We want our own electric hexapod motion platform, the six-legged base that a flight simulator's cabin stands on. Customers are simulator builders and training centres; they bring the cabin, we bring the base, 60 a year. Cabins weigh up to 14 t, with the centre of gravity as much as 1.4 m above their feet. It's sold in the 1,520 mm leg stroke class. From mid height, one movement at a time, it must go 0.75 m up and down, 0.9 m any way sideways, 20° in pitch and roll and 25° in yaw. Speeds are 0.65 m/s vertical and 0.75 m/s sideways; accelerations are 7 and 5 m/s².

It stands indoors on a concrete slab, inside a 7.5 m circle. Parked, the faces that carry the cabin can't be over 2.6 m high, or the boarding bridge won't reach. The cabin has three feet 120° apart, each with four M24 bolts from above in a 100 mm (radial) by 580 mm rectangle, centred 2,050 mm from the middle. Keep the base under 7 t for the older halls. Supply is 480 V three-phase, 20 kW on average; another team does the cabinet. Electrics follow IEC 61800-5-1. Centres run long days and want 18,000 hours before a leg is overhauled.

There are people in the cabin. If the mains fail it has to come down gently, and no single cable or plug fault may drop a leg. Aim for €180,000 a base in parts and labour, without the cabinet. We have turning, milling, grinding, plate cutting, bending, welding and painting in house. Foundries, forges, extruders, moulders, gear cutters, platers, heat treaters and the usual drive and bearing suppliers are all within reach.

# The design

**Where six legs have to stand**

The cabin's feet settle the upper joints. If the joints lie under them, the cabin's weight goes straight into the legs and the frame only holds the three corners together. I put the joints on a 2,030 mm radius, 120 mm to each side of the foot's centre line.

The floor circle is mine to choose. A pad reaches 715 mm beyond its joints, so 7.5 m would allow a joint radius of about 3,035 mm. That lays the parked legs too flat. With about 16.5 t moving (cabin, frame and rods) the weight is 162 kN. At 3,035 mm a parked leg is only 0.53 upright and carries 162/(6 × 0.53) = 51 kN. At 2,650 mm it is 0.66 upright and carries 41 kN. A much smaller circle would stand the legs up and weaken their hold sideways, so 2,650 mm stays.

A welded ring could join the pads, but the slab already does that, and a ring costs mass and money. I use three separate plates of 38 mm steel, each with eight M24 anchors and one housing for two legs.

The stroke is given. Cushions take 76 mm at each end, which leaves 1,368 mm free. The horizontal distance between a leg's two joints is 2,174 mm with the frame level, so free leg lengths of 2,976 and 4,344 mm give joint heights of 2,033 and 3,761 mm above the lower joints. That is ±0.86 m of heave.

**Getting motor and screw into one leg**

The 2.6 m boarding limit allows a closed leg of about 3.08 m, or 1.56 m besides the stroke. A motor beside the tube with a belt would be shorter, but a broken belt drops a leg. A motor in line with the screw fits: the closed leg is 2,900 mm from joint to joint. So it is direct drive.

The screw's lead is squeezed from both sides. Vertical speed at the top asks 0.65 × 0.866 = 0.56 m/s of the leg. A 20 mm lead would need 1,690 rpm, and the motor gives 1,600. For force, heave at 7 m/s² low down takes 16.5 t × 16.8/(6 × 0.68) = 68 kN a leg. Sideways acceleration with a high cabin loads single legs harder; my estimate for the worst leg is 102 kN. A 40 mm lead would need 102 kN × 0.040/(2π × 0.9) = 721 N m, more than the motor's 633. With 25 mm it is 451 N m, and about 600 with the rotor's inertia. The motor then gives 633 × 2π × 0.9/0.025 = 143 kN at peak and 68 kN lasting, and 650 mm/s at 1,560 rpm.

The 55 mm ball screw is rated at 300 kN dynamic. Under a mean 45 kN it lasts (300/45)³ = 296 million turns, which is 20,600 h at 100 mm/s. A matched pair of steep tapered rollers in the front plate takes its thrust; the tail bearing floats. A lock nut clamps the rotor hub and this pair to the screw, and I estimate 275 kN on it when the lower cushion stops a runaway. An M50 nut bears 300, only 9 % more, so the shaft under the hub is 55 mm thick and carries an M55 nut that bears 340. The cushion's real force must be measured before release, to confirm that this is enough. Fully out, the screw is a column about 1,770 mm long. With a root of about 48 mm it buckles at 172 kN even if both ends are taken as pinned, above the motor's 143 kN. A runaway into the upper cushion can press it harder, and it isn't shown that the screw bears that cushion's whole 320 kN. Its ends aren't really pinned: thrust pair and tail bearing hold the lower one, which would double the 172 to 344 kN if they held it rigidly, and the guided nut stiffens the upper one. How firmly both ends hold must be worked out before release; if it isn't enough, the screw must be thicker. The rod is ground to 81.8 mm over a 60.3 mm bore. If the whole open leg were only rod, π²EI/4,420² gives 164 kN. The 146 mm tube makes the real leg stiffer.

The stator is shrunk into a ribbed aluminium extrusion, without a fan. At 360 motors a year an extrusion pays, because ribs and tie rod ways come with it. Steel plates close both ends, and eight M12 tie rods hold them. End plates, flanges and collars are turned, and leg tube and rod are sawn from honed tube; wherever a weld could pull a bearing face out of line, the face is finished afterwards.

**Joints that turn under load**

Each end of a leg needs two crossed pivots. Spherical plain bearings would be simpler, but they wear into play, and people in the cabin feel play as a knock at each reversal. I use preloaded tapered rollers throughout. One cross pin, with two 45 mm bearings, serves both ends of every leg, so twelve sets are alike, which helps the cost.

The lower shaft overhangs its housing. At the middle of its front bearing, 122 mm from the joint, 102 kN makes 12.4 kN m and 127 N/mm² in 100 mm of 42CrMo4. The upper shaft is held at both ends between two walls of a cast block. The walls leave the sides open, because the leg swings far over that way.

Housing and block are sand cast: iron for the floor, steel for the block. The frame above is fifteen pieces of one 102 × 127 mm tube, sawn and welded together with three corner plates. Machined corner nodes would look neater, but the cost aim rules them out, and hollow tube keeps the mass down.

**When the power goes**

A 25 mm lead runs back under load, so an unpowered leg sinks. A brake on each motor would hold the cabin up, but the people need to come down. Instead each motor has two cables with separate plugs: one for normal power, and a parking cable for the cabinet's battery drive, or for resistors that slow the motor. Either alone lets the leg down gently, the first only while its drive has power. A third cable carries encoder, switches and winding thermistors. Thermistor leads enter the terminal box by their own hole, 25 mm of metal away from the phase leads. All three cables hang in a slack loop across the lower joint and run inward over the floor; none climbs to the frame.

Hydraulic cushions catch a runaway leg. The upper one pushes with 320 kN, which six posts share at 53 kN each, or 252 N/mm² in their 16.4 mm necks.

Motors, screws, bearings, seals, cushions, encoders, switches and connectors are bought.

**Building and servicing it**

The frame is welded, and the blocks go under it with their shafts already set. Each leg is built from the screw outward: nut, rod and front plate, then rotor. Guide pins lead the stator and rear plate over the magnets. Tube, head and upper fork follow. On site the pads are surveyed and anchored, the legs pinned to them and then run out to the propped frame. The ball nut is greased with the leg parked, through a port in the tube. The outer bearings of the upper shafts need the block's cover off first.

**Against the brief**

- Payload: met with the frame level and central, at most 41 kN a leg against 68 kN lasting; to be tested tilted and off centre, and for heat, since the motor must keep its 300 N m in this housing without a fan.
- Leg stroke: met, 1,520 mm with the cushions.
- Travel: met. Heave ±0.86 m (asked 0.75), sideways 1.06 m in the worst direction (0.9), pitch and roll at least 23.9° (20°), yaw 33° (25°).
- Speed: met at the ends of travel, 0.75 m/s vertical and 0.87 m/s sideways, against 0.65 and 0.75.
- Acceleration with the high cabin: to be tested. By my estimate only 5 % of the torque is left, so the worst leg's load must first be worked out over the whole travel; if it is higher, the motor must be stronger.
- Floor circle: met, 6.74 m over the pads; at 0.9 m sideways the frame's corners reach 3.46 m from the middle, still inside 7.5 m. Parked height: met, 2.34 m of 2.6. Cabin bolts: tapped to the given pattern, but each foot must bridge two frame beams, 127 mm high, between its bolts. Whether the cabins' feet can do so is still to be asked of the buyer; if not, the seats must be raised over the beams, to about 2.47 m parked.
- Mass: about 6.1 t by estimate, 0.9 t under the limit, to be weighed.
- Slab: not shown. The anchors' pull and shear with 102 kN in a leg are to be worked out for the hall's concrete.
- Average power: to be tested. Lifting at 0.65 m/s takes 162 × 0.65/0.9 = 117 kW, so the cabinet needs an energy store.
- 18,000 h: the screw's 20,600 h are above it only if the assumed 45 kN and 100 mm/s hold, which the centres' real motion must confirm; thrust bearings, wear bands and rod bush are to be tested.
- IEC 61800-5-1: to be tested.
- Mains failure and single cable faults: missed where they meet, because a leg with an open parking cable falls when the mains fail. Each alone is provided for by the second circuit, to be tested with the cabinet.
- €180,000: not costed; parts and labour are still to be added up. One frame tube, one cross pin set and six equal legs serve it.

The gravest weak spot is the missing brake. If both cables of one leg are open, or its parking cable is open when the mains fail, it falls, and its cushion can't stop it, so both circuits must be tested before every lift. Each leg also needs braking resistors of its own that work with both cables open, so that it sinks slowly even then. Still to be worked out are their size (a whole stroke under 41 kN gives them 62 kJ), the contactor that joins them to the windings when both cables are dead and keeps them off in normal running, and room for both on the leg.

For the buyer: the model that follows doesn't have these resistors yet. They hold up its release, and nobody should ride on the base before they are fitted and tested.

design.py (build123d, millimetres) builds the pieces and their assembly, and ends with product, the parts list, where each made piece names the folder of its shop programs. Its other words: bodies: what moves as one, the first standing still; joins: how the copies of a body hold; joints: a tree, each at 0 in the pose drawn; loops: pins that close a linkage; couples: gears, screws, belts and cables; followers: pushed along until they touch; cables: drawn only; order: each copy with the way it comes from, and how far; show: about six seconds of the product at work; stands: false if it is held, hung or bolted down; mounted: what a wall, door or bench holds; yearly: how many are made in a year; spec: the ratings, loads, sizes and flows of such a product; drives: what moves each axis; tools: tool points with their payload; unit: two parts of one bought reducer or screw; tolerances: datums, sizes and fits that matter, by piece. Part 1 of 3:

FILE: design.py
"""Six-axis electric motion base for a 14 t simulator cabin: six ball screw legs, 1520 mm stroke."""

from collections import namedtuple
from math import cos, pi, radians, sin, sqrt, tan

from build123d import *


# ---------------------------------------------------------------- skeleton
PAD_ANGLES, BLOCK_ANGLES = (90, 210, 330), (150, 270, 30)
LOWER_R, LOWER_Y, LOWER_Z = 2650, 155, 165  # lower joint centres: from the middle, to each side, over the floor
UPPER_R, UPPER_Y = 2030, 120  # upper joint centres in the frame
SURGE, HEIGHT, PITCH = -75, 2760, 14
CLOSED, STROKE, CUSHION_TRAVEL = 2900, 1520, 76  # a leg, from joint centre to joint centre
# A leg carries 34 kN at rest and 102 kN at the rated accelerations, which take 600 N m with the rotor's own inertia.
LEAD, PEAK_NM, RATED_NM, EFFICIENCY, LEG_SPEED = 25, 633, 300, 0.9, 650
PAYLOAD_KG = 14000

EDGE, RELIEF = 1, 1  # lead-in on every turned corner; on the diameter, where a ground bore ends
PILOT_PLAY, SLIP = 0.1, 0.03  # off a spigot's diameter; on a seat that a bought ring or journal slides in
PITCHES = {3: 0.5, 4: 0.7, 5: 0.8, 6: 1, 8: 1.25, 10: 1.5, 12: 1.75, 16: 2, 20: 2.5, 24: 3}
CLEARANCE = {3: 3.4, 4: 4.5, 5: 5.5, 6: 6.6, 8: 9, 10: 11, 12: 13.5, 16: 17.5, 20: 22, 24: 28}
NIPPLE_D, NIPPLE_PITCH, NIPPLE_TAP, NIPPLE_STUB = 8, 1, 9, 6.5  # flush grease nipples, DIN 3405
TAP_LEAD = 3  # thread past the end of a grease way's plug

# A turned piece: outside and inside are (diameter, z) from the bottom up, with a chamfer, or a chamfer and a radius,
# where the corner differs from EDGE; a negative radius fills an inside corner. Grooves are (root diameter, from, to).
Turned = namedtuple("Turned", "outside inside grooves threads", defaults=((), (), ()))
Thread = namedtuple("Thread", "male d pitch low high")
Bearing = namedtuple("Bearing", "bore outside width")


def steps(z, *lengths):
    """The corners of a stepped profile that starts at z; each step is (diameter, where it ends)."""
    corners = []
    for d, end in lengths:
        corners += [(d, z), (d, end)]
        z = end
    return corners


def ring(bore, outside, width):
    return Turned(steps(0, (outside, width)), steps(0, (bore, width)))


def circle_of(diameter, count, start=0):
    return [(diameter / 2 * cos(radians(start + 360 * k / count)), diameter / 2 * sin(radians(start + 360 * k / count))) for k in range(count)]


def both_sides(places):
    return [(x, side * y) for x, y in places for side in (1, -1)]


# ---------------------------------------------------------------- bearings and seals, by catalogue size
FRONT_BEARING, SHAFT_BEARING = Bearing(100, 150, 32), Bearing(70, 110, 25)  # 32020 X, 32014 X
THRUST_BEARING, THRUST_CONES_W = Bearing(60, 130, 67), 62  # 31312 DF, over its cups and over its cones: 20,000 h under a mean 45 kN at 100 mm/s
TAIL_BEARING, TIP_BEARING = Bearing(35, 72, 17), Bearing(17, 35, 10)  # 6207, 6003
PIN_BEARING, PIN_CUP_W = Bearing(45, 80, 26), 20.5  # 33109, two back to back: static safety 2 under 102 kN and the screw's torque
FRONT_SEAL, SHAFT_SEAL, SCREW_SEAL = Bearing(120, 150, 12), Bearing(85, 110, 10), Bearing(72, 100, 10)  # DIN 3760
FRONT_INNER_SEAL, REAR_INNER_SEAL = Bearing(100, 135, 12), Bearing(75, 100, 10)
BEARING_PRESS, JOURNAL_PRESS, SEAL_PRESS = 0.04, 0.025, 0.2  # interference on a diameter: cups, cones, seals
FRONT_JOURNAL, SHAFT_JOURNAL = FRONT_BEARING.bore + JOURNAL_PRESS, SHAFT_BEARING.bore + JOURNAL_PRESS
REAR_JOURNAL = SHAFT_BEARING.bore + 0.01  # j6, so that the nut can draw this cone along to set the preload

# ---------------------------------------------------------------- floor pad; x outward from the lower joints
PLATE_T, PLATE_IN, PLATE_KNEE, PLATE_OUT, PLATE_Y, PLATE_TIP_Y = 38.1, -260, 410, 715, 490, 170
PLATE_CORNERS = [(PLATE_IN, -PLATE_Y), (PLATE_KNEE, -PLATE_Y), (PLATE_OUT, -PLATE_TIP_Y), (PLATE_OUT, PLATE_TIP_Y), (PLATE_KNEE, PLATE_Y), (PLATE_IN, PLATE_Y)]
ANCHORS, ANCHOR_HOLE, ANCHOR_L = both_sides([(605, 150), (375, 405), (40, 390), (-195, 215)]), 25, 115
ANCHOR_WASHER = Bearing(26, 72, 5)  # ISO 7093 M24
JACK_HOLES, JACK_THREAD = both_sides([(450, 140), (450, 350)]), 16  # for the screws that level the pad before it is anchored
PAD_EARTH_X, PAD_EARTH_L, PAD_EARTH_TAP = 195, 20, 24  # the bonding screw in the plate's edge
HOUSING_IN, HOUSING_OUT, HOUSING_Y, HOUSING_H, HOUSING_ROUND = 90, 370, 268, 255, 105
POCKET_IN, POCKET_OUT, HOUSING_WALL, POCKET_ROUND = 165, 305, 25, 20
DRAFT, CAST_ROUND = 1, 4
AXIS_Z = LOWER_Z - PLATE_T
HOUSING_SCREWS = both_sides([(x, y) for x in (118, 343) for y in (60, 235)])  # from below
HOUSING_DOWELS, DOWEL_D, DOWEL_L, DOWEL_DEEP = [(118, 0), (343, 0)], 16, 50, 30
HOUSING_SCREW_L, HOUSING_TAP, HOUSING_SINK = 80, 48, 44.8
FRONT_AT, REAR_AT = 106, 330  # where the lower shaft's bearings begin
# Each bearing lies between two seals. A nipple over the shaft feeds a crescent behind the cup, and spent grease leaves past the outer seal
GREASE_GAP, SEAL_LIP, CRESCENT_D, CRESCENT_W, NIPPLE_RISE = 12, 6, 80, 6, 14
Wall = namedtuple("Wall", "face way bearing seal depth thickness")
WALLS = [Wall(HOUSING_IN, -1, FRONT_BEARING, FRONT_INNER_SEAL, FRONT_AT + FRONT_BEARING.width - HOUSING_IN, POCKET_IN - HOUSING_IN),
         Wall(HOUSING_OUT, 1, SHAFT_BEARING, REAR_INNER_SEAL, HOUSING_OUT - REAR_AT, HOUSING_OUT - POCKET_OUT)]
POWER_D, PARKING_D, FEEDBACK_D, SENSOR_D, CORE_D, PARKING_CORE_D, THERMISTOR_D = 24, 12, 10, 4.5, 7, 3.5, 4  # cables and leads
LANDING_X, PLUG_X, RUN_Y = -560, -740, 130  # where a leg's cables reach the floor and end, and the middle of their run
PLUGS = {"power": (POWER_D, 54, 110, -60), "parking": (PARKING_D, 54, 110, 0), "feedback": (FEEDBACK_D, 28, 70, 50)}  # cable, diameter, length, off the run's middle

# ---------------------------------------------------------------- cross joints; z along the shaft or the leg, y along the pin
EYE_D, EYE_W, EYE_FLAT, EYE_TIP_ROUND, CORNER_R = 108, 60, 82, 40, 10
FORK_D, FORK_X, FORK_Y, FORK_GAP, FORK_THROAT = 140, 44, 62, 64, 112
PIN_HEAD_D, PIN_PLAY, PIN_TAP, CAP_D, CAP_T, SINK_M12 = 58, 0.03, 30, 58, 10, 26.9
PIN_SHIELD_T, EYE_RIB, EYE_RIB_D, PIN_SPACER_D, PIN_GREASE_D = 0.5, 9, 70, 55, 4  # the cups bear on a rib in the eye, the cones on a spacer that sets the preload
PIN_MIDDLE = PIN_SHIELD_T + PIN_BEARING.width + EYE_RIB / 2 - FORK_GAP / 2  # the pin's shoulder draws shields, cones and spacer against one ear
PIN_SHOULDER, PIN_TOP = 2 * PIN_MIDDLE + FORK_GAP / 2, FORK_Y + 3
# The shoulder is flat to 57, where a 33109 asks for 52, so the screw's 40 kN press the shield with 55 N/mm2
CROSS_PIN = Turned([*steps(1 - FORK_Y, (PIN_BEARING.bore - PIN_PLAY, PIN_SHOULDER)), (PIN_HEAD_D - PIN_PLAY, PIN_SHOULDER, 0.5), (PIN_HEAD_D - PIN_PLAY, PIN_TOP)])
PIN_SPACER = Turned(steps(-EYE_RIB / 2, (PIN_SPACER_D, EYE_RIB / 2)), steps(-EYE_RIB / 2, (PIN_BEARING.bore + 0.1, EYE_RIB / 2)), grooves=[(47, -2, 2)])  # the grease groove is in its bore
PIN_CAP = Turned([(CAP_D, 0), (CAP_D, CAP_T, 2)], [(CLEARANCE[12], 0, 0), (CLEARANCE[12], CAP_T - (SINK_M12 - CLEARANCE[12]) / 2, 0), (SINK_M12, CAP_T, 0)])

NUT_AT, NUT_NOSE, NUT_D, NUT_L, NUT_SLOT, NUT_SET_Z = REAR_AT + SHAFT_BEARING.width, 18, 105, 48, 12, 30
SHAFT_END, SHAFT_THREAD, CENTRE_D = NUT_AT + NUT_L - 1, 68, 10
NUT_COVER_D, NUT_COVER_T, NUT_COVER_SCREWS, NUT_COVER_TAP = 92, 3.04, circle_of(80, 6), 7
# The overhung shaft has one shoulder, with the largest radius that its bearing clears, and then tapers with its moment: 1.5 against fatigue under 34 +/- 68 kN.
SHOULDER_R, TAPER_FROM, TAPER_TO = 2, 168, 295
LOWER_SHAFT = Turned(
    [(EYE_D, -EYE_D / 2, 0, EYE_TIP_ROUND), (EYE_D, EYE_FLAT), (FRONT_SEAL.bore - 3, EYE_FLAT + 4), (FRONT_SEAL.bore, HOUSING_IN), (FRONT_SEAL.bore, FRONT_AT),
     (FRONT_JOURNAL, FRONT_AT, 0, -SHOULDER_R), (FRONT_JOURNAL, TAPER_FROM), (REAR_INNER_SEAL.bore, TAPER_TO), (REAR_INNER_SEAL.bore, REAR_AT - 9),
     *steps(REAR_AT - 3, (REAR_JOURNAL, NUT_AT + 1)), (SHAFT_THREAD, NUT_AT + 1), (SHAFT_THREAD, SHAFT_END, 1.5)],
    grooves=[(65, NUT_AT + 1, NUT_AT + 7)], threads=[Thread(True, SHAFT_THREAD, 2, NUT_AT + 7, SHAFT_END)])
SHAFT_NUT = Turned([*steps(0, (SHAFT_SEAL.bore, NUT_NOSE)), (NUT_D, NUT_NOSE), (NUT_D, NUT_L, 3)], [*steps(0, (74, 10)), (SHAFT_THREAD, 10), (SHAFT_THREAD, NUT_L)],
                   threads=[Thread(False, SHAFT_THREAD, 2, 10, NUT_L)])
NUT_SLOT_ROOT, NUT_SLOT_DEEP = 47, 10

SPAN_AT, BLOCK_WINDOW, BLOCK_X = 144, 132, 190  # from the block's middle: the upper shaft's shoulders; inner and outer faces of the walls
EYE_AT, INNER_FLAT = 10, 100  # the eye stands outward of the middle, and its flats run further inward, where the fork swings furthest
OUTER_SHOULDER, INNER_SHOULDER, JOURNAL_L = SPAN_AT - EYE_AT, -SPAN_AT - EYE_AT, 24
UPPER_SHAFT = Turned([*steps(INNER_SHOULDER - JOURNAL_L, (SHAFT_JOURNAL, INNER_SHOULDER), (SHAFT_SEAL.bore, -65)), (EYE_D, -45, 0), (EYE_D, 45, 0),
                      *steps(65, (SHAFT_SEAL.bore, OUTER_SHOULDER), (SHAFT_JOURNAL, OUTER_SHOULDER + JOURNAL_L))])
# The screws of the setting cap, under the block's cover, draw the upper shaft's two bearings against the inner cap, its shim and its circlip.
# The shim is chosen so that the bearings have 0.05 of preload when the setting cap's flange is seated
SHIM = Bearing(90.2, 109.8, 1)  # DIN 988 90 x 110
BEARING_CAP_T, BLOCK_CLIP, BLOCK_CLIP_GROOVE = 9, Bearing(99, 114, 2.8), 3  # heavy spiral retaining ring for a 110 bore; its groove's flank yields at 200 kN
CAP_RECESS_D, CAP_RECESS = 100, 5  # room for the bearing's cage
BEARING_CAP = Turned(steps(0, (SHAFT_BEARING.outside - 0.1, BEARING_CAP_T)), [*steps(0, (CAP_RECESS_D, CAP_RECESS)), (0, CAP_RECESS), (0, BEARING_CAP_T)])
CUP_BACK = SPAN_AT + SHAFT_BEARING.width
BLOCK_CLIP_AT = CUP_BACK + BEARING_CAP_T + SHIM.width
CLIP_FLANK = BLOCK_CLIP_AT + BLOCK_CLIP.width  # the groove's outer flank, on which the circlip bears
SETTING_SPIGOT, SETTING_FLANGE_D, SETTING_FLANGE_T, SETTING_SINK_D = 5, 138, 8, 140
SETTING_SCREWS, SETTING_SCREW_L, SETTING_TAP = circle_of(125, 12, 15), 20, 14  # M6, class 12.9: they hold 144 kN, twice the shaft's greatest working thrust
SETTING_CAP_T, SETTING_SEAT_AT = SETTING_SPIGOT + SETTING_FLANGE_T, CUP_BACK + SETTING_SPIGOT
SETTING_CAP = Turned(steps(0, (SHAFT_BEARING.outside - PILOT_PLAY, SETTING_SPIGOT), (SETTING_FLANGE_D, SETTING_CAP_T)), [*steps(0, (CAP_RECESS_D, CAP_RECESS)), (0, CAP_RECESS), (0, SETTING_CAP_T)])

# ---------------------------------------------------------------- motor; stations count from the lower joint
FORK_FLANGE_AT, REAR_PLATE_AT, REAR_PLATE_T, MOTOR_L, FRONT_PLATE_T = 150, 175, 75, 450, 30
MOTOR_AT = REAR_PLATE_AT + REAR_PLATE_T
FRONT_PLATE_AT = MOTOR_AT + MOTOR_L
FOOT_AT = FRONT_PLATE_AT + FRONT_PLATE_T
FORK_FLANGE_D, FORK_PILOT, FORK_SCREWS = 200, 100, circle_of(172, 8, 22.5)
LOWER_FORK = Turned(steps(-FORK_X, (FORK_D, FORK_FLANGE_AT), (FORK_FLANGE_D, REAR_PLATE_AT), (FORK_PILOT - PILOT_PLAY, REAR_PLATE_AT + 5)))

MOTOR_D, MOTOR_FLAT, MOTOR_SEAT, SPIGOT_H = 310, 148, 262, 8
FLUTE_W, FLUTE_ROOT, FLUTE_ANGLES = 12, 142, [quarter + a for quarter in (0, 90, 180, 270) for a in (31.5, 40.5, 49.5, 58.5)]
SLOT_W, SLOT_TO = 12, 136  # the slot for the key that clocks the stator
REAR_RIM_AT, REAR_CONE_D = 40, 250  # the rear plate's rim, on which the lower tie nuts sit
TIE_RODS, TIE_ROD_OUT = circle_of(286, 8, 22.5), 15
TIE_ROD_L = FOOT_AT - REAR_PLATE_AT - REAR_RIM_AT + 2 * TIE_ROD_OUT
STATOR_AT, STACK_L, STATOR_D, STATOR_BORE, WINDING_D, WINDING_L, ROTOR_D, HUB_D = 300, 255, 260, 186, 238, 40, 184, 156
STATOR_SHRINK = 0.35  # the housing goes on at 150 C, and keeps 0.09 of its grip when the motor is 90 K warm
MOTOR_BORE = STATOR_D - STATOR_SHRINK
STACK_FITTED = MOTOR_BORE + 0.08  # the housing's stretch over the stack is not drawn, so the stack is drawn just over the bore
STATOR_RING_L = STATOR_AT - MOTOR_AT - SPIGOT_H
STATOR_RING = ring(WINDING_D + 11, MOTOR_BORE - 0.4, STATOR_RING_L)  # the stator's shoulder
ENCODER_POCKET, TAIL_SEAT_AT, REAR_FLOOR, ENCODER_D, ENCODER_L, ENCODER_SHAFT = 32, 38, 66, 58, 26, 12
ENCODER_SCREWS, ENCODER_EAR, ENCODER_HUB_AT, ENCODER_HUB_FLOOR, ENCODER_PLUG_Z = circle_of(84, 2, 90), 0.8, 7, 6, 7
LEAD_SLOT_W, LEAD_SLOT_DEEP, GROMMET_AT, GROMMET_L = 10, 19, 82, 16  # the encoder's lead is laid in this slot before the fork covers it
TAIL_SPRING, TAIL_CLIP, TAIL_FLOAT = Bearing(62, 71, 3), Bearing(64, 75, 2.5), 0.8  # the tail bearing's outer ring floats each way on a wave spring, clear of its circlip
TAIL_CLIP_AT = TAIL_SEAT_AT + TAIL_SPRING.width + TAIL_BEARING.width + TAIL_FLOAT
REAR_PLATE = Turned(
    [(FORK_FLANGE_D, 0, 0), (REAR_CONE_D, REAR_RIM_AT), *steps(REAR_RIM_AT, (MOTOR_D, REAR_PLATE_T)), *steps(REAR_PLATE_T, (MOTOR_SEAT - PILOT_PLAY, REAR_PLATE_T + SPIGOT_H))],
    steps(0, (FORK_PILOT, ENCODER_POCKET), (64, TAIL_SEAT_AT), (TAIL_BEARING.outside + SLIP, REAR_FLOOR), (WINDING_D + 10, REAR_PLATE_T + SPIGOT_H)),
    grooves=[(TAIL_CLIP.outside, TAIL_CLIP_AT, TAIL_CLIP_AT + 2.65)])
TUBE_D, TUBE_BORE, FOOT_CIRCLE, FOOT_PILOT, PILOT_H = 146.05, 127, 188, 150, 5
FOOT_SCREWS = circle_of(FOOT_CIRCLE, 8)
CUSHION_SEAT, CUSHION_SEAT_D, SCREW_SEAL_AT, THRUST_TOP, THRUST_SHOULDER_D = -15, 136, -30, -40, 104  # from the front plate's underside
THRUST_THREAD, THRUST_RING_L, THRUST_RING_NOSE, RING_SEAL_AT, BOSS_D, BOSS_STEP_D, BOSS_STEP = 135, 30, 8, 5, 180, 216, -46
THRUST_LOW = THRUST_TOP - THRUST_BEARING.width
THRUST_AT, BOSS_L = FRONT_PLATE_AT + THRUST_LOW, THRUST_RING_L - THRUST_LOW
CONES_AT = THRUST_AT + (THRUST_BEARING.width - THRUST_CONES_W) / 2  # the lock nut clamps hub and cones against the screw's shoulder, and the thrust ring clamps the cups
RING_SET_Z, RING_SET_L = 10 - BOSS_L, 16
# The thrust pair lies between two seals, and its nipple stands in a hole of the tube's flange. Grease goes down the boss into a ring channel and through the
# thrust ring's nose, rises through both rows of rollers, lifts the upper lip and goes into the tube
THRUST_GREASE_ANGLE, THRUST_GREASE_Z, GREASE_PLUG_D, NIPPLE_ACCESS_D = 157.5, -37, 8, 14
DOWNWAY_R, DOWNWAY_PLUG_D, CHANNEL_D, CHANNEL_W, RING_FEED_D = 79, 12, 150, 6, 4
DOWNWAY_L, CROSSWAY_L = BOSS_L + THRUST_GREASE_Z - 2, BOSS_STEP_D / 2 - DOWNWAY_R
THRUST_NIPPLE, DOWNWAY = circle_of(FOOT_CIRCLE, 1, THRUST_GREASE_ANGLE), circle_of(2 * DOWNWAY_R, 1, THRUST_GREASE_ANGLE)
FRONT_PLATE = Turned(
    steps(-BOSS_L, (BOSS_D, BOSS_STEP), (BOSS_STEP_D, -SPIGOT_H), (MOTOR_SEAT - PILOT_PLAY, 0), (MOTOR_D + 5, FRONT_PLATE_T), (FOOT_PILOT - SLIP, FRONT_PLATE_T + PILOT_H)),
    steps(-BOSS_L, (THRUST_THREAD, THRUST_LOW), (THRUST_BEARING.outside + SLIP, THRUST_TOP), (THRUST_SHOULDER_D, SCREW_SEAL_AT), (SCREW_SEAL.outside, SCREW_SEAL_AT + SCREW_SEAL.width),
          (SCREW_SEAL.bore + 4, CUSHION_SEAT), (CUSHION_SEAT_D, FRONT_PLATE_T + PILOT_H)),
    grooves=[(CHANNEL_D, THRUST_LOW - CHANNEL_W, THRUST_LOW)], threads=[Thread(False, THRUST_THREAD, 2, -BOSS_L, THRUST_LOW - CHANNEL_W)])
THRUST_RING_PINS, RING_THREAD_L, RING_NOSE_D = circle_of(118, 4), THRUST_RING_L - THRUST_RING_NOSE, THRUST_BEARING.outside - 2
THRUST_RING = Turned([(THRUST_THREAD, 0, 1.5), (THRUST_THREAD, RING_THREAD_L, 1.5), *steps(RING_THREAD_L, (RING_NOSE_D, THRUST_RING_L))],
                     steps(0, (SCREW_SEAL.bore + 4, RING_SEAL_AT), (SCREW_SEAL.outside, RING_SEAL_AT + SCREW_SEAL.width + 3), (THRUST_SHOULDER_D, THRUST_RING_L)),
                     threads=[Thread(True, THRUST_THREAD, 2, 0, RING_THREAD_L)])
HUB_LIP, HUB_HOLLOW, HUB_SHRINK, HUB_SHAFT = 6, 156, 0.1, 55
HUB_AT = STATOR_AT - HUB_LIP
HUB_L = CONES_AT - HUB_AT
ROTOR_HUB = Turned(steps(0, (164, HUB_LIP), (HUB_D + HUB_SHRINK, HUB_LIP + STACK_L + 4), (SCREW_SEAL.bore, HUB_L)), steps(0, (130, HUB_HOLLOW), (HUB_SHAFT + SLIP, HUB_L)))
KEY_W, KEY_H, KEY_L, KEY_AT, KEY_ROOT, KEYWAY_TO = 16, 10, 100, 507, 21.5, 31.8  # DIN 6885 for a 55 mm shaft; clear of the thrust ring, since it goes in after the thrust bearing
LOCK_NUT_D, LOCK_NUT_L, LOCK_PITCH = 85, 25, 2  # KMT 11 bears 340 kN; the screw pulls with 275 kN when the lower cushion stops a runaway rotor
LOCK_NUT_AT = HUB_AT + HUB_HOLLOW - LOCK_NUT_L

# ---------------------------------------------------------------- terminal box; x along the leg, z away from the motor
BOX_AT, BOX_L, BOX_W, BOX_H, BOX_WALL, BOX_FLOOR, BOX_ROUND, BOX_POCKET_ROUND = 582, 224, 140, 78, 8, 14, 6, 24
LID_T, GASKET_T, GASKET_W, GROOVE_W, GROOVE_DEEP = 6.35, 3, 4, 4.763, 2  # the screws clamp metal, and the foam is squeezed by a third
LID_LOOP, BASE_LOOP = (BOX_L - BOX_WALL, BOX_W - BOX_WALL, BOX_POCKET_ROUND + BOX_WALL / 2), (200, 85, 10)  # the gaskets' middle lines: length, width, radius
LID_SCREWS = both_sides([(x * (BOX_L / 2 - 7.5), BOX_W / 2 - 7.5) for x in (1, -1)])
BOX_SCREWS = both_sides([(88, 35), (-88, 35)])
LEAD_WAY, LEAD_WAY_D = (55, -22), 25  # for the winding's leads, which rise from the end of its head and so clear the bore
# One thermistor lies in each phase's coil, in series. Beads and sleeved leads have reinforced insulation to IEC 61800-5-1, and a way of their own into the box's 24 V side
THERMISTOR_R, THERMISTOR_ANGLES, THERMISTOR_BODY, THERMISTOR_L = 106, (-12, -32, -52), 5, 15
SENSE_WAY, SENSE_WAY_D = (62, 20), 10
THERMISTORS = [place for angle in THERMISTOR_ANGLES for place in circle_of(2 * THERMISTOR_R, 1, angle)]
WINDING_TOP = STATOR_AT + STACK_L + WINDING_L
GLAND_PITCH, GLAND_CAP = 1.5, 10
Gland = namedtuple("Gland", "end y z d")
GLANDS = {"encoder": Gland(-1, 5, 23, 12), "feedback": Gland(-1, 30, 39, 20), "power": Gland(-1, -28, 39, 32), "parking": Gland(-1, 3, 61, 20), "home": Gland(1, 2, 39, 12), "limit": Gland(1, 30, 39, 12)}
TERMINAL_AT, TERMINAL_L, TERMINAL_H, POLE_W, TERMINAL_ENTRY, PARKING_ENTRY = (-18, -30), 40, 34, 14, 20, 29
TERMINAL_SCREWS = [(TERMINAL_AT[0], TERMINAL_AT[1] + side * POLE_W) for side in (1, -1)]
EARTH_AT, LUG_ANGLE, LUG_L, LUG_T, LUG_D = (72, -35), 205, 28, 2, 8.5  # the earth screw goes through into the motor's housing
BOARD_AT, BOARD_L, BOARD_W, BOARD_T, BOARD_RELIEF, SOCKET_H = (0, 35), 104, 48, 1.6, 4, 7
BOARD_HOLES = both_sides([(x * (BOARD_L / 2 - 4), BOARD_W / 2 - 4) for x in (1, -1)])
BOARD_SCREWS = [(BOARD_AT[0] + x, BOARD_AT[1] + y) for x, y in BOARD_HOLES]
RELIEF_L, RELIEF_W = BOARD_L - 17, BOARD_W + 2
BOARD_PLUGS = {"feedback": (-37, 0), "encoder": (-16, -16), "thermistor": (30, -16), "home": (37, 0), "limit": (30, 16)}

# ---------------------------------------------------------------- tube, screw and rod
# The end cushions are sealed hydraulic buffers of ring shape. Their force goes with speed, so a parked leg sinks on to the ram's firm seat.
# One leg that runs in at 650 mm/s under peak torque, with the other five anywhere, brings up to 25 kJ at the lower end and 19.5 kJ at the upper
CUSHION_L, RAM_L, RAM_PROUD, RAM_FOOT, RAM_PLAY = 120, 118, 10, 12, 0.1
Cushion = namedtuple("Cushion", "bore sleeve stem foot outside")
LOWER_CUSHION, UPPER_CUSHION = Cushion(57, 70, 94, 104, 126), Cushion(85, 100, 116, 132, 156)
CUSHION_AT = FRONT_PLATE_AT + CUSHION_SEAT
CUSHION_BASE = FOOT_AT + PILOT_H + 0.8 - CUSHION_AT  # shut in between front plate and tube foot
FLANGE_T, NECK_D, FOOT_D, FOOT_SOCKET, SOCKET_L, TUBE_L, WELD_PLAY = 25, 160, 215, 35, 15, 1720, 0.35
TUBE_AT = FOOT_AT + FOOT_SOCKET
TUBE_FOOT = Turned(steps(0, (FOOT_D, FLANGE_T), (NECK_D, FOOT_SOCKET + SOCKET_L)), steps(0, (FOOT_PILOT, PILOT_H + 1), (TUBE_BORE + 0.8, FOOT_SOCKET), (TUBE_D + WELD_PLAY, FOOT_SOCKET + SOCKET_L)),
                   grooves=[(FOOT_PILOT + RELIEF, PILOT_H - 0.5, PILOT_H + 1)])
# High-load screw: twelve loaded turns of 9.525 mm balls give 300 kN dynamic and 800 kN static, and 20,000 h under a mean 45 kN at 100 mm/s
SCREW_D, TRACK_TO, NUT_FLANGE_D, NUT_FLANGE_T, BALL_NUT_D, BALL_NUT_L, NUT_CIRCLE = 55, 2530, 125, 30, 96, 180, 110
NUT_SCREWS, NUT_SCREW_L, NUT_TAP = circle_of(NUT_CIRCLE, 8), 45, 18
AIR_ANGLE, AIR_WAY_D, AIR_EXIT_D, AIR_EXIT_Z = 22.5, 8, 7, 74  # from above the carrier to the breather
AIR_WAYS = circle_of(NUT_CIRCLE, 4, AIR_ANGLE)
BALL_NUT_AT = CUSHION_AT + CUSHION_L + RAM_PROUD  # with the leg closed, as all of the rod's stations
CARRIER_AT, CARRIER_L, CARRIER_SOCKET, NUT_ROOM = BALL_NUT_AT + NUT_FLANGE_T, 180, 164, BALL_NUT_L - NUT_FLANGE_T + 4
CARRIER_D, CARRIER_LAND, SENSED_D, SENSED_TO, CARRIER_NOSE_D, ROD_VENT_Z, ROD_VENT_D = 126, 68, 123, 144, 114, NUT_ROOM - 3.5, 6
BAND_ROOT, BAND_D, BAND_W, BANDS = 123.6, 126.7, 25, (5, 38)
# Ports of the tube: station, angle, thread, pitch. The home switch sees the carrier near the lower cushion, the limit switch from where the upper one begins
PORTS = {"grease": (940, 170, 16, 1.5), "breather": (830, 45, 16, 1.5), "home": (900, 0, 12, 1), "limit": (CARRIER_AT + SENSED_TO + STROKE - CUSHION_TRAVEL, 0, 12, 1)}
LIMIT_LEAD_ANGLE, LIMIT_LEAD_R, LEAD_CLIPS, LEAD_CLIP_W = -25, 76.5, (1000, 1650, 2300), 14  # along the tube's underside
# Parked, a rod has turned an eighth to the left or right in its tube, and one of the carrier's two nipples stands behind the grease port
CARRIER_TURN, NUT_NIPPLE_ANGLES, NIPPLE_SINK_D, NIPPLE_SINK = PORTS["grease"][1] - 45, (0, 90), 15, 4
GREASE_Z = PORTS["grease"][0] - CARRIER_AT
ROD_D, ROD_PLAY, ROD_STOCK, ROD_BORE = 82, 0.18, 82.55, 60.325  # the open leg buckles at 330 kN
ROD_SOCKET_D, ROD_UNGROUND = ROD_STOCK + WELD_PLAY, 30  # the rod keeps its stock size in the carrier's socket and past the weld
WELD_BEVEL, ROOT_GAP, PLUG_BEVEL = 8, 3, 10  # weld grooves: in the carrier's socket, and through the rod's whole wall at the plug
NUT_CARRIER = Turned(steps(0, (CARRIER_D, CARRIER_LAND), (SENSED_D, SENSED_TO), (CARRIER_NOSE_D, CARRIER_L)),
                     [*steps(0, (BALL_NUT_D, NUT_ROOM), (ROD_BORE + 1, CARRIER_SOCKET)), (ROD_SOCKET_D, CARRIER_SOCKET), (ROD_SOCKET_D, CARRIER_L, WELD_BEVEL)],
                     grooves=[(BALL_NUT_D + RELIEF, NUT_ROOM - 2, NUT_ROOM), *[(BAND_ROOT, z, z + BAND_W) for z in BANDS]])
UPPER_FORK_L, FORK_SOCKET, FORK_FLOOR, PLUG_COLLAR, PLUG_THREAD, PLUG_L = 190, 20, -123, 17, 42, 62  # the fork's socket covers the plug's weld
# The screw's torque passes from rod to fork by a pin, which is pressed through both and shut in between two flush screw plugs
FORK_PIN_Z, FORK_PIN_L, FORK_PIN_HOLE = -147, 70, DOWEL_D - 0.03
PIN_PLUG_D, PIN_PLUG_PITCH, PIN_PLUG_L, PIN_PLUG_TAP, PIN_PLUG_DRILL = 18, 1.5, 8, 11.5, 14
PLUG_AT = FORK_SOCKET - UPPER_FORK_L - PLUG_COLLAR
ROD_AT = CARRIER_AT + CARRIER_SOCKET
ROD_L = CLOSED + PLUG_AT - ROD_AT
PLUG_SPIGOT, PLUG_LAND = ROD_BORE - WELD_PLAY, ROD_BORE + 2  # the spigot backs the weld's root, and the land sets its gap
ROD_PLUG = Turned([*steps(-30, (PLUG_SPIGOT, 0)), (PLUG_LAND, 0, 0), (PLUG_LAND, ROOT_GAP), *steps(ROOT_GAP + PLUG_BEVEL, (ROD_D - ROD_PLAY, PLUG_COLLAR)), (PLUG_THREAD, PLUG_COLLAR), (PLUG_THREAD, PLUG_L, 1.5)],
                  grooves=[(PLUG_THREAD - 3, PLUG_COLLAR, PLUG_COLLAR + 4)], threads=[Thread(True, PLUG_THREAD, 2, PLUG_COLLAR + 4, PLUG_L)])
UPPER_FORK = Turned([(FORK_D, -UPPER_FORK_L, 4), (FORK_D, FORK_X)], [*steps(-UPPER_FORK_L, (ROD_D, FORK_SOCKET - UPPER_FORK_L), (PLUG_THREAD, FORK_FLOOR)), (0, FORK_FLOOR), (0, FORK_X)],
                    grooves=[(PLUG_THREAD + 1, FORK_FLOOR - 7, FORK_FLOOR - 1)], threads=[Thread(False, PLUG_THREAD, 2, FORK_SOCKET - UPPER_FORK_L, FORK_FLOOR - 7)])
# The tip guide slides in the rod's honed bore and carries the screw's tip on a ball bearing, so that it whirls only above 3000 rpm
GUIDE_AT, GUIDE_L, GUIDE_LIP, GUIDE_VENTS, GUIDE_VENT_D = TRACK_TO + 2, 26, 8, circle_of(49, 4), 6
TIP_BEARING_AT, TIP_SHOULDER_D = GUIDE_AT + GUIDE_LIP, 21
TIP_CLIP, GUIDE_CLIP, TIP_CLIP_GROOVE, GUIDE_CLIP_GROOVE = Bearing(16.2, 21, 1), Bearing(30, 37, 1.5), 1.1, 1.6  # DIN 471 17, DIN 472 35
GUIDE_CLIP_AT = GUIDE_LIP + TIP_BEARING.width
TIP_GUIDE = Turned(steps(0, (ROD_BORE - 0.4, GUIDE_L)), steps(0, (GUIDE_CLIP.bore, GUIDE_LIP), (TIP_BEARING.outside, GUIDE_L)), grooves=[(GUIDE_CLIP.outside, GUIDE_CLIP_AT, GUIDE_CLIP_AT + GUIDE_CLIP_GROOVE)])

# ---------------------------------------------------------------- head
HEAD_D, HEAD_PILOT, HEAD_RISE, COLLAR_NECK, POST_SPAN, RING_PILOT, TOP_RING_D, TOP_RING_T = 280, 140, 35, 30, 105, 100, 275, 25
HEAD_AT = TUBE_AT + TUBE_L + HEAD_RISE
COLLAR_TOP = HEAD_AT + COLLAR_NECK + FLANGE_T
TOP_RING_AT = COLLAR_TOP + POST_SPAN
UPPER_SEAT = CARRIER_AT + CARRIER_L + STROKE + RAM_PROUD
UPPER_CUSHION_AT = UPPER_SEAT + CUSHION_L  # its parts are built downward from here
POSTS, HEAD_BOLTS, POST_D, POST_HOLE = circle_of(216, 6, 30), circle_of(216, 6), 23.812, 25
ROD_BUSH, WIPER = Bearing(ROD_D, ROD_D + 5, 80), Bearing(ROD_D - ROD_PLAY, 94, 8)  # the bush is lined with PTFE and needs no grease
BUSH_PRESS, BUSH_TOP = 0.08, TOP_RING_AT + PILOT_H
TUBE_HEAD = Turned(steps(-HEAD_RISE - SOCKET_L, (NECK_D, -FLANGE_T), (HEAD_D, 0)), steps(-HEAD_RISE - SOCKET_L, (TUBE_D + WELD_PLAY, -HEAD_RISE), (TUBE_BORE + 0.8, -SPIGOT_H - 1), (HEAD_PILOT, 0)),
                   grooves=[(HEAD_PILOT + RELIEF, -SPIGOT_H - 1, 1 - SPIGOT_H)])
HEAD_COLLAR = Turned(steps(-SPIGOT_H, (HEAD_PILOT - SLIP, 0), (NECK_D, COLLAR_NECK), (HEAD_D, COLLAR_NECK + FLANGE_T)),
                     steps(-SPIGOT_H, (TUBE_BORE + 0.8, UPPER_SEAT - HEAD_AT), (HEAD_PILOT, COLLAR_NECK + FLANGE_T)))
TOP_RING = Turned([(TOP_RING_D, 0), (TOP_RING_D, TOP_RING_T, 4)], steps(0, (RING_PILOT, PILOT_H + 1), (ROD_D + 2, TOP_RING_T - WIPER.width), (WIPER.outside, TOP_RING_T)))
LONG_NUT_L, POST_TOP, POST_SHANK, POST_TAIL = 60, 33, 176, 48  # DIN 6334 M20; the nuts get 60 N m and the head bolts 55 N m. A post takes 53 kN of the upper cushion's force
HEAD_POST = Turned([(20, -POST_SHANK - POST_TAIL, 2), (20, -POST_SHANK), *steps(-POST_SHANK, (POST_D, 0)), (20, 0), (20, POST_TOP, 2)],
                   grooves=[(16.4, -POST_SHANK - 6, -POST_SHANK), (16.4, 0, 4)], threads=[Thread(True, 20, 2.5, -POST_SHANK - POST_TAIL, -POST_SHANK - 6), Thread(True, 20, 2.5, 4, POST_TOP)])

# ---------------------------------------------------------------- upper block and frame; x outward from the block's middle
BLOCK_Y, BLOCK_UNDER, BLOCK_TOP, BLOCK_FLANGE_X, BLOCK_FLANGE_Y = 197, 112, 165, 210, 237
BLOCK_OUTER_Z, BLOCK_INNER_Z, BLOCK_ROUND, WINDOW_TOP, WINDOW_ROUND, BLOCK_BORE_END = -115, -72, 60, 100, 70, 110
BLOCK_SCREWS, BLOCK_SEAT_Y, BLOCK_SEAT_Z, BLOCK_DOWELS = both_sides([(x, 218) for x in (-160, -80, 0, 80, 160)]), 203, 114, [(0, 150), (0, -150)]
COVER_T, COVER_SCREWS_Z, SINK_M10 = 7.94, (-42, -92), 22.4
ADAPTER_T, ADAPTER_IN, ADAPTER_OUT, ADAPTER_Y = 50.8, -215, 340, 330
ADAPTER_BOLTS = both_sides([(x, 280) for x in (-170, -100, 230, 300)])  # from above
CORNER_T, CORNER_IN, CORNER_OUT, CORNER_Y = 38.1, -530, 445, 385
CABIN_HOLES, CABIN_THREAD = both_sides([(-20, 290), (80, 290)]), 24  # the cabin's feet stand right over the joints
BEAM, BEAM_H, BEAM_WALL, BEAM_ROUND, FRAME_R, FRAME_Y, CROSS_R, RIB_Y = 101.6, 127, 6.35, 8, 2540, 356, 1500, 140
BEAM_Z = BLOCK_TOP + ADAPTER_T + CORNER_T + BEAM_H / 2
MITRE = 30
END_L = 2 * FRAME_Y - BEAM * tan(radians(MITRE))  # beams' lengths on their centre lines
SIDE_L = 2 * (FRAME_R * sin(radians(60)) - FRAME_Y * cos(radians(60))) - BEAM * tan(radians(MITRE))
SIDE_R = FRAME_R * cos(radians(60)) + FRAME_Y * sin(radians(60)) - BEAM / 2
CROSS_L = 2 * (FRAME_Y - BEAM / cos(radians(MITRE)) + (FRAME_R - CROSS_R) * tan(radians(MITRE)))
RIB_L = FRAME_R - BEAM - CROSS_R - BEAM / 2
END_HOLES_X, END_HOLES_Z, END_HOLE_D, VENT_D = (-135, 135), 42, 18, 8


# ================================================================ sketches and hole tools
def broken(piece):
    """Outside and inside of a turned piece with their corners broken: (diameter, z, radius of the arc that ends there)."""
    inside = list(piece.inside) or [(0, piece.outside[0][1]), (0, piece.outside[-1][1])]
    loop = [*piece.outside, *inside[::-1]]
    points = [Vector(c[0] / 2, c[1]) for c in loop]
    sides = ([], [])
    for k, (corner, here) in enumerate(zip(loop, points)):
        back, on = points[k - 1] - here, points[(k + 1) % len(points)] - here
        square = here.X > 0 and on.cross(back).Z > 0.99 * back.length * on.length
        radius = corner[3] if len(corner) > 3 else 0
        size = abs(radius) or (corner[2] if len(corner) > 2 else min(EDGE, back.length / 3, on.length / 3) * square)
        ends = [here + back.normalized() * size, here + on.normalized() * size] if size else [here]
        sides[k >= len(piece.outside)].extend((2 * p.X, p.Y, radius * i) for i, p in enumerate(ends))
    return sides[0], sides[1][::-1]


def half_section(piece):
    """The sketch that is revolved for a turned piece, grooves included."""
    outside, inside = broken(piece)
    loop = [(Vector(d / 2, z), r) for d, z, r in outside + inside[::-1]]
    edges = []
    for (a, _), (b, r) in zip(loop[-1:] + loop, loop):
        bulge = (b - a).cross(Vector(0, 0, 1)).normalized() * r * (1 - sqrt(0.5))
        edges.append(Edge.make_three_point_arc(a, (a + b) / 2 + bulge, b) if r else Edge.make_line(a, b))
    face = Face(Wire(edges))
    for d, low, high in piece.grooves:
        reach = 400 if is_outside(piece, (d, low, high)) else -1
        face = face.cut(Face(Wire.make_polygon([(d / 2, low), (reach, low), (reach, high), (d / 2, high)]))).faces()[0]
    return Plane.XZ * face


def is_outside(piece, groove):
    """Whether a groove lies nearer to the piece's outside than to its bore."""
    d, z = groove[0], (groove[1] + groove[2]) / 2
    at = lambda side: next((a[0] for a, b in zip(side, side[1:]) if a[1] <= z < b[1]), 0)
    return at(piece.outside) - d < d - at(piece.inside)


def dowel_hole():
    """Reamed to its depth; the smaller drill before the reamer went a little deeper."""
    return through(DOWEL_D, DOWEL_DEEP).fuse(blind(DOWEL_D - 0.5, DOWEL_DEEP + 1)).solid()


def blind(d, depth):
    """A drilled hole from z = 0 down, with the drill's point."""
    return Solid.revolve(Face(Wire.make_polygon([(0, 0, 0), (d / 2, 0, 0), (d / 2, 0, -depth), (0, 0, -depth - 0.3 * d)])), 360, Axis.Z)


def tap_drill(d, pitch=None):
    return round(d - (pitch or PITCHES[d]) + 0.001, 1)


def drill_depth(d, depth):
    return depth + 2.5 * PITCHES[d]


def tapped(d, depth):
    """A blind tapped hole from z = 0 down: the thread, and the core hole under it."""
    return Solid.make_cylinder(d / 2, depth, Plane((0, 0, -depth))).fuse(blind(tap_drill(d), drill_depth(d, depth))).solid()


def grease_way(depth):
    """A nipple's thread from z = 0 down, and the drilled way under it."""
    return through(NIPPLE_D, NIPPLE_TAP).fuse(blind(NIPPLE_D - NIPPLE_PITCH, depth)).solid()


def plugged_way(d, depth):
    """A drilled way from z = 0 down, tapped at its mouth for a plug as long as it is thick."""
    return through(d, d + TAP_LEAD).fuse(blind(tap_drill(d), depth)).solid()


def through(d, depth):
    """A plain hole from z = 0 down."""
    return Solid.make_cylinder(d / 2, depth, Plane((0, 0, -depth)))


def seat(d, depth, lead=EDGE):
    """A bore from z = 0 down, with a lead-in."""
    return Solid.revolve(Face(Wire.make_polygon([(0, 0, 0), (d / 2 + lead, 0, 0), (d / 2, 0, -lead), (d / 2, 0, -depth), (0, 0, -depth)])), 360, Axis.Z)


def on_top(places, z):
    return [Pos(x, y, z) for x, y in places]


def from_below(places, z):
    return [Pos(x, y, z) * Rot(180, 0, 0) for x, y in places]


def facing(origin, way):
    """A place whose z points the given way."""
    return Plane(origin, z_dir=way).location


def radial(radius, angle, z):
    """A place on a round piece whose z points outward."""
    return Rot(0, 0, angle) * Pos(radius, 0, z) * Rot(0, 90, 0)


def cut(tool, places):
    with Locations(*places):
        add(tool, mode=Mode.SUBTRACT)


def revolved(piece):
    with BuildPart() as part:
        revolve(half_section(piece), Axis.Z)
    return part.part


def arch(half, foot, crown, radius, draft):
    """An outline that stands on y = foot, leans in by the draft and has two round corners at y = crown."""
    lean = abs(crown - foot) * tan(radians(draft))
    with BuildSketch() as sketch:
        corners = [(-half, foot), (half, foot), (half - lean, crown), (lean - half, crown)]
        Polygon(*(corners if crown > foot else corners[::-1]), align=None)
        fillet([v for v in sketch.vertices() if abs(v.Y - crown) < 0.01], radius)
    return sketch.sketch


# ================================================================ floor pad
PAD_EARTH = facing((PAD_EARTH_X, PLATE_Y, PLATE_T / 2), (0, 1, 0))


def make_floor_plate():
    with BuildPart() as part:
        with BuildSketch():
            Polygon(*PLATE_CORNERS, align=None)
            with Locations(*ANCHORS):
                Circle(ANCHOR_HOLE / 2, mode=Mode.SUBTRACT)
            with Locations(*JACK_HOLES):
                Circle(JACK_THREAD / 2, mode=Mode.SUBTRACT)
            with Locations(*HOUSING_DOWELS):
                Circle(DOWEL_D / 2, mode=Mode.SUBTRACT)
        extrude(amount=PLATE_T)
        with Locations(*from_below(HOUSING_SCREWS, 0)):
            CounterSinkHole(CLEARANCE[20] / 2, HOUSING_SINK / 2, counter_sink_angle=90)
        cut(tapped(12, PAD_EARTH_TAP), [PAD_EARTH])
    return part.part


def housing_pocket():
    """The hollow between the housing's two walls, open to the floor plate."""
    high, middle, below = HOUSING_H - HOUSING_WALL, (POCKET_IN + POCKET_OUT) / 2, -10
    across = arch(HOUSING_Y - HOUSING_WALL, below, high, HOUSING_ROUND - HOUSING_WALL, DRAFT)
    along = arch((POCKET_OUT - POCKET_IN) / 2, below, HOUSING_H, EDGE, DRAFT)
    with BuildPart() as room:
        extrude(Plane.YZ * across, amount=HOUSING_OUT, dir=(1, 0, 0))
        extrude(Plane.XZ * Pos(middle, 0) * along, amount=HOUSING_Y, both=True, mode=Mode.INTERSECT)
        fillet([e for e in room.edges() if abs(e.center().X - middle) > 1 and e.center().Z > below + 1], POCKET_ROUND)
    return room.part


def wall_places(wall, deep=0, rise=0):
    """A place for each shaft, this deep under a wall's face and this far over the axis."""
    return [facing((wall.face - wall.way * deep, side * LOWER_Y, AXIS_Z + rise), (wall.way, 0, 0)) for side in (1, -1)]


def nipple_rise(wall):
    return wall.bearing.outside / 2 + NIPPLE_RISE


def crescent(wall):
    """How deep the grease crescent begins, and how far its centre lies over the axis."""
    return wall.depth + GREASE_GAP - CRESCENT_W - 2, nipple_rise(wall) + 2 - CRESCENT_D / 2


def make_lower_housing():
    outline, pocket = arch(HOUSING_Y, 0, HOUSING_H, HOUSING_ROUND, DRAFT), housing_pocket()
    with BuildPart() as part:
        extrude(Plane.YZ.offset(HOUSING_IN) * outline, amount=HOUSING_OUT - HOUSING_IN, dir=(1, 0, 0))
        add(pocket, mode=Mode.SUBTRACT)
        for wall in WALLS:
            cut(seat(wall.bearing.outside - BEARING_PRESS, wall.depth), wall_places(wall))
            cut(through(wall.seal.outside, wall.depth + GREASE_GAP + wall.seal.width), wall_places(wall))
            cut(through(wall.seal.outside - SEAL_LIP, wall.thickness + 6), wall_places(wall))
            cut(through(CRESCENT_D, CRESCENT_W), wall_places(wall, *crescent(wall)))
            cut(grease_way(crescent(wall)[0] + 2), wall_places(wall, 0, nipple_rise(wall)))
        cut(tapped(20, HOUSING_TAP), from_below(HOUSING_SCREWS, 0))
        cut(dowel_hole(), from_below(HOUSING_DOWELS, 0))
    return part.part


# ================================================================ cross joints
def eye_depth(side):
    return (EYE_W - EYE_RIB) / 2 - side * PIN_MIDDLE


def cut_eye(low):
    """Two flats from z = low to EYE_FLAT, and between them the seats of the pin's two bearings, parted by a rib."""
    for side in (1, -1):
        with Locations((0, side * (EYE_W / 2 + 20), (low + EYE_FLAT) / 2)):
            Box(2 * EYE_D, 40, EYE_FLAT - low, mode=Mode.SUBTRACT)
        mouth = facing((0, side * EYE_W / 2, 0), (0, side, 0))
        cut(seat(PIN_BEARING.outside - BEARING_PRESS, eye_depth(side)), [mouth])
    cut(through(EYE_RIB_D, EYE_W), [mouth])


def make_lower_shaft():
    with BuildPart() as part:
        revolve(half_section(LOWER_SHAFT), Axis.Z)
        cut_eye(-EYE_FLAT)
        with Locations((0, 0, SHAFT_END)):
            Cone(0, CENTRE_D / 2, CENTRE_D / 2, align=(Align.CENTER, Align.CENTER, Align.MAX), mode=Mode.SUBTRACT)
    return part.part


def make_upper_shaft():
    with BuildPart() as part:
        revolve(half_section(UPPER_SHAFT), Axis.Z)
        cut_eye(-INNER_FLAT)
    return part.part


def make_shaft_nut():
    with BuildPart() as part:
        revolve(half_section(SHAFT_NUT), Axis.Z)
        with BuildSketch(Plane.XY.offset(NUT_L)):
            with PolarLocations(NUT_SLOT_ROOT + NUT_SLOT, 6, 30):
                SlotOverall(2 * NUT_SLOT, NUT_SLOT)
        extrude(amount=-NUT_SLOT_DEEP, mode=Mode.SUBTRACT)
        cut(through(10, NUT_D / 2), [radial(NUT_D / 2, 0, NUT_SET_Z)])
        cut(tapped(4, NUT_COVER_TAP), on_top(NUT_COVER_SCREWS, NUT_L))
    return part.part


def make_nut_cover():
    with BuildPart() as part:
        with BuildSketch():
            Circle(NUT_COVER_D / 2)
            with Locations(*NUT_COVER_SCREWS):
                Circle(CLEARANCE[4] / 2, mode=Mode.SUBTRACT)
        extrude(amount=NUT_COVER_T)
    return part.part


def make_cross_pin():
    with BuildPart() as part:
        revolve(half_section(CROSS_PIN), Axis.Z)
        cut(tapped(12, PIN_TAP), from_below([(0, 0)], 1 - FORK_Y))
        cut(grease_way(PIN_TOP - PIN_MIDDLE + 1), on_top([(0, 0)], PIN_TOP))
        cut(through(PIN_GREASE_D, PIN_BEARING.bore / 2), [radial(PIN_BEARING.bore / 2, 0, PIN_MIDDLE)])
    return part.part

def make_pin_spacer():
    with BuildPart() as part:
        revolve(half_section(PIN_SPACER), Axis.Z)
        cut(through(PIN_GREASE_D, 10), [radial(PIN_SPACER_D / 2, angle, 0) for angle in (0, 180)])
    return part.part


def make_pin_cap():
    return revolved(PIN_CAP)


def cut_ears(way, root):
    """Flats up to z = root, round ears, the slot and the pin's bores; the fork's body lies toward way in z."""
    outside = Plane.XZ * (Pos(0, (root - way * FORK_D) / 2) * Face.make_rect(2 * FORK_D, abs(root) + FORK_D)).cut(
        Face(Wire.make_circle(FORK_X)), Pos(0, root) * Face.make_rect(2 * FORK_X, 2 * abs(root))).faces()[0]
    extrude(outside, amount=FORK_D, both=True, mode=Mode.SUBTRACT)
    for side in (1, -1):
        with Locations((0, side * (FORK_Y + 10), (root - way * FORK_D) / 2)):
            Box(FORK_D, 20, abs(root) + FORK_D, mode=Mode.SUBTRACT)
    with BuildSketch(Plane.YZ) as slot:
        RectangleRounded(FORK_GAP, 2 * FORK_THROAT, CORNER_R)
    extrude(slot.sketch, amount=FORK_D, both=True, mode=Mode.SUBTRACT)
    cut(seat(PIN_HEAD_D, FORK_Y), [facing((0, FORK_Y, 0), (0, 1, 0))])
    cut(through(PIN_BEARING.bore, FORK_Y), [facing((0, 0, 0), (0, 1, 0))])


FORK_ROOT = FORK_FLANGE_AT - 20


def make_lower_fork():
    with BuildPart() as part:
        revolve(half_section(LOWER_FORK), Axis.Z)
        cut_ears(1, FORK_ROOT)
        cut(through(CLEARANCE[12], REAR_PLATE_AT - FORK_FLANGE_AT), on_top(FORK_SCREWS, REAR_PLATE_AT))
    return part.part


FORK_PIN_MOUTHS = [radial(FORK_X, angle, FORK_PIN_Z) for angle in (0, 180)]


def make_upper_fork():
    with BuildPart() as part:
        revolve(half_section(UPPER_FORK), Axis.Z)
        cut_ears(-1, -UPPER_FORK_L - 10)
        cut(through(FORK_PIN_HOLE, 2 * FORK_X), FORK_PIN_MOUTHS[:1])
        cut(blind(tap_drill(PIN_PLUG_D, PIN_PLUG_PITCH), PIN_PLUG_DRILL), FORK_PIN_MOUTHS)
        cut(through(PIN_PLUG_D, PIN_PLUG_TAP), FORK_PIN_MOUTHS)
    return part.part


def make_bearing_cap():
    with BuildPart() as part:
        revolve(half_section(BEARING_CAP), Axis.Z)
        cut(through(NIPPLE_D, BEARING_CAP_T), on_top([(0, 0)], BEARING_CAP_T))
    return part.part


def make_setting_cap():
    with BuildPart() as part:
        revolve(half_section(SETTING_CAP), Axis.Z)
        cut(through(NIPPLE_D, SETTING_CAP_T), on_top([(0, 0)], SETTING_CAP_T))
        cut(through(CLEARANCE[6], SETTING_FLANGE_T), on_top(SETTING_SCREWS, SETTING_CAP_T))
    return part.part


# ================================================================ motor
BOX_PLACE = Plane((MOTOR_FLAT, 0, BOX_AT), x_dir=(0, 0, 1), z_dir=(1, 0, 0)).location


def make_rear_plate():
    with BuildPart() as part:
        revolve(half_section(REAR_PLATE), Axis.Z)
        cut(through(CLEARANCE[12], REAR_PLATE_T - REAR_RIM_AT), on_top(TIE_RODS, REAR_PLATE_T))
        cut(tapped(12, 25), from_below(FORK_SCREWS, 0))
        cut(tapped(4, 10), from_below(ENCODER_SCREWS, ENCODER_POCKET))
        with BuildSketch():
            Rectangle(MOTOR_D / 2, LEAD_SLOT_W, align=(Align.MIN, Align.CENTER))
        extrude(amount=LEAD_SLOT_DEEP, mode=Mode.SUBTRACT)
    return part.part


def motor_section(bore=MOTOR_BORE):
    """The extrusion: four flats, sixteen flutes, eight ways for the tie rods and a slot in the bore."""
    with BuildSketch() as sketch:
        Circle(MOTOR_D / 2)
        Rectangle(2 * MOTOR_FLAT, 2 * MOTOR_FLAT, mode=Mode.INTERSECT)
        with Locations(*[Rot(0, 0, a) * Pos(FLUTE_ROOT + 15, 0) for a in FLUTE_ANGLES]):
            SlotOverall(30, FLUTE_W, mode=Mode.SUBTRACT)
        Circle(bore / 2, mode=Mode.SUBTRACT)
        RectangleRounded(SLOT_TO, SLOT_W, 1, align=(Align.MAX, Align.CENTER), mode=Mode.SUBTRACT)
        with Locations(*TIE_RODS):
            Circle(CLEARANCE[12] / 2, mode=Mode.SUBTRACT)
    return sketch.sketch


def make_motor_housing():
    section, box = motor_section(), Pos(0, 0, -MOTOR_AT) * BOX_PLACE
    with BuildPart() as part:
        extrude(section, amount=MOTOR_L)
        cut(seat(MOTOR_SEAT, SPIGOT_H + 2, 0.5), [*on_top([(0, 0)], MOTOR_L), *from_below([(0, 0)], 0)])
        cut(tapped(6, 14), [box * Pos(x, y) for x, y in [*BOX_SCREWS, EARTH_AT]])
        cut(through(LEAD_WAY_D, 30), [box * Pos(*LEAD_WAY)])
        cut(through(SENSE_WAY_D, 30), [box * Pos(*SENSE_WAY)])
    return part.part


def make_stator_ring():
    return revolved(STATOR_RING)


GREASE_PLUG_PLACE = radial(BOSS_STEP_D / 2, THRUST_GREASE_ANGLE, THRUST_GREASE_Z)
RING_FEEDS = [radial(RING_NOSE_D / 2, 45 + 90 * k, THRUST_RING_L - THRUST_RING_NOSE / 2) for k in range(4)]


def make_front_plate():
    with BuildPart() as part:
        revolve(half_section(FRONT_PLATE), Axis.Z)
        cut(through(CLEARANCE[12], FRONT_PLATE_T), on_top(TIE_RODS, FRONT_PLATE_T))
        cut(tapped(12, 25), on_top(FOOT_SCREWS, FRONT_PLATE_T))
        cut(through(6, BOSS_D / 2), [radial(BOSS_D / 2, 0, RING_SET_Z)])
        cut(grease_way(FRONT_PLATE_T - THRUST_GREASE_Z), on_top(THRUST_NIPPLE, FRONT_PLATE_T))
        cut(plugged_way(GREASE_PLUG_D, CROSSWAY_L), [GREASE_PLUG_PLACE])
        cut(plugged_way(DOWNWAY_PLUG_D, DOWNWAY_L), from_below(DOWNWAY, -BOSS_L))
    return part.part


def make_thrust_ring():
    with BuildPart() as part:
        revolve(half_section(THRUST_RING), Axis.Z)
        cut(blind(5, 8), from_below(THRUST_RING_PINS, 0))
        cut(through(RING_FEED_D, (RING_NOSE_D - THRUST_SHOULDER_D) / 2 + 1), RING_FEEDS)
    return part.part


def make_rotor_hub():
    with BuildPart() as part:
        revolve(half_section(ROTOR_HUB), Axis.Z)
        with BuildSketch(Plane.XY.offset(HUB_HOLLOW)):
            Rectangle(KEYWAY_TO, KEY_W, align=(Align.MIN, Align.CENTER))
        extrude(amount=HUB_L - HUB_HOLLOW, mode=Mode.SUBTRACT)
    return part.part


def gland_place(name):
    end, y, z, _ = GLANDS[name]
    return facing((end * BOX_L / 2, y, z), (end, 0, 0))


def loop_face(loop, width):
    """A strip of this width along a rectangle with round corners."""
    length, across, radius = loop
    with BuildSketch() as sketch:
        RectangleRounded(length + width, across + width, radius + width / 2)
        RectangleRounded(length - width, across - width, radius - width / 2, mode=Mode.SUBTRACT)
    return sketch.sketch
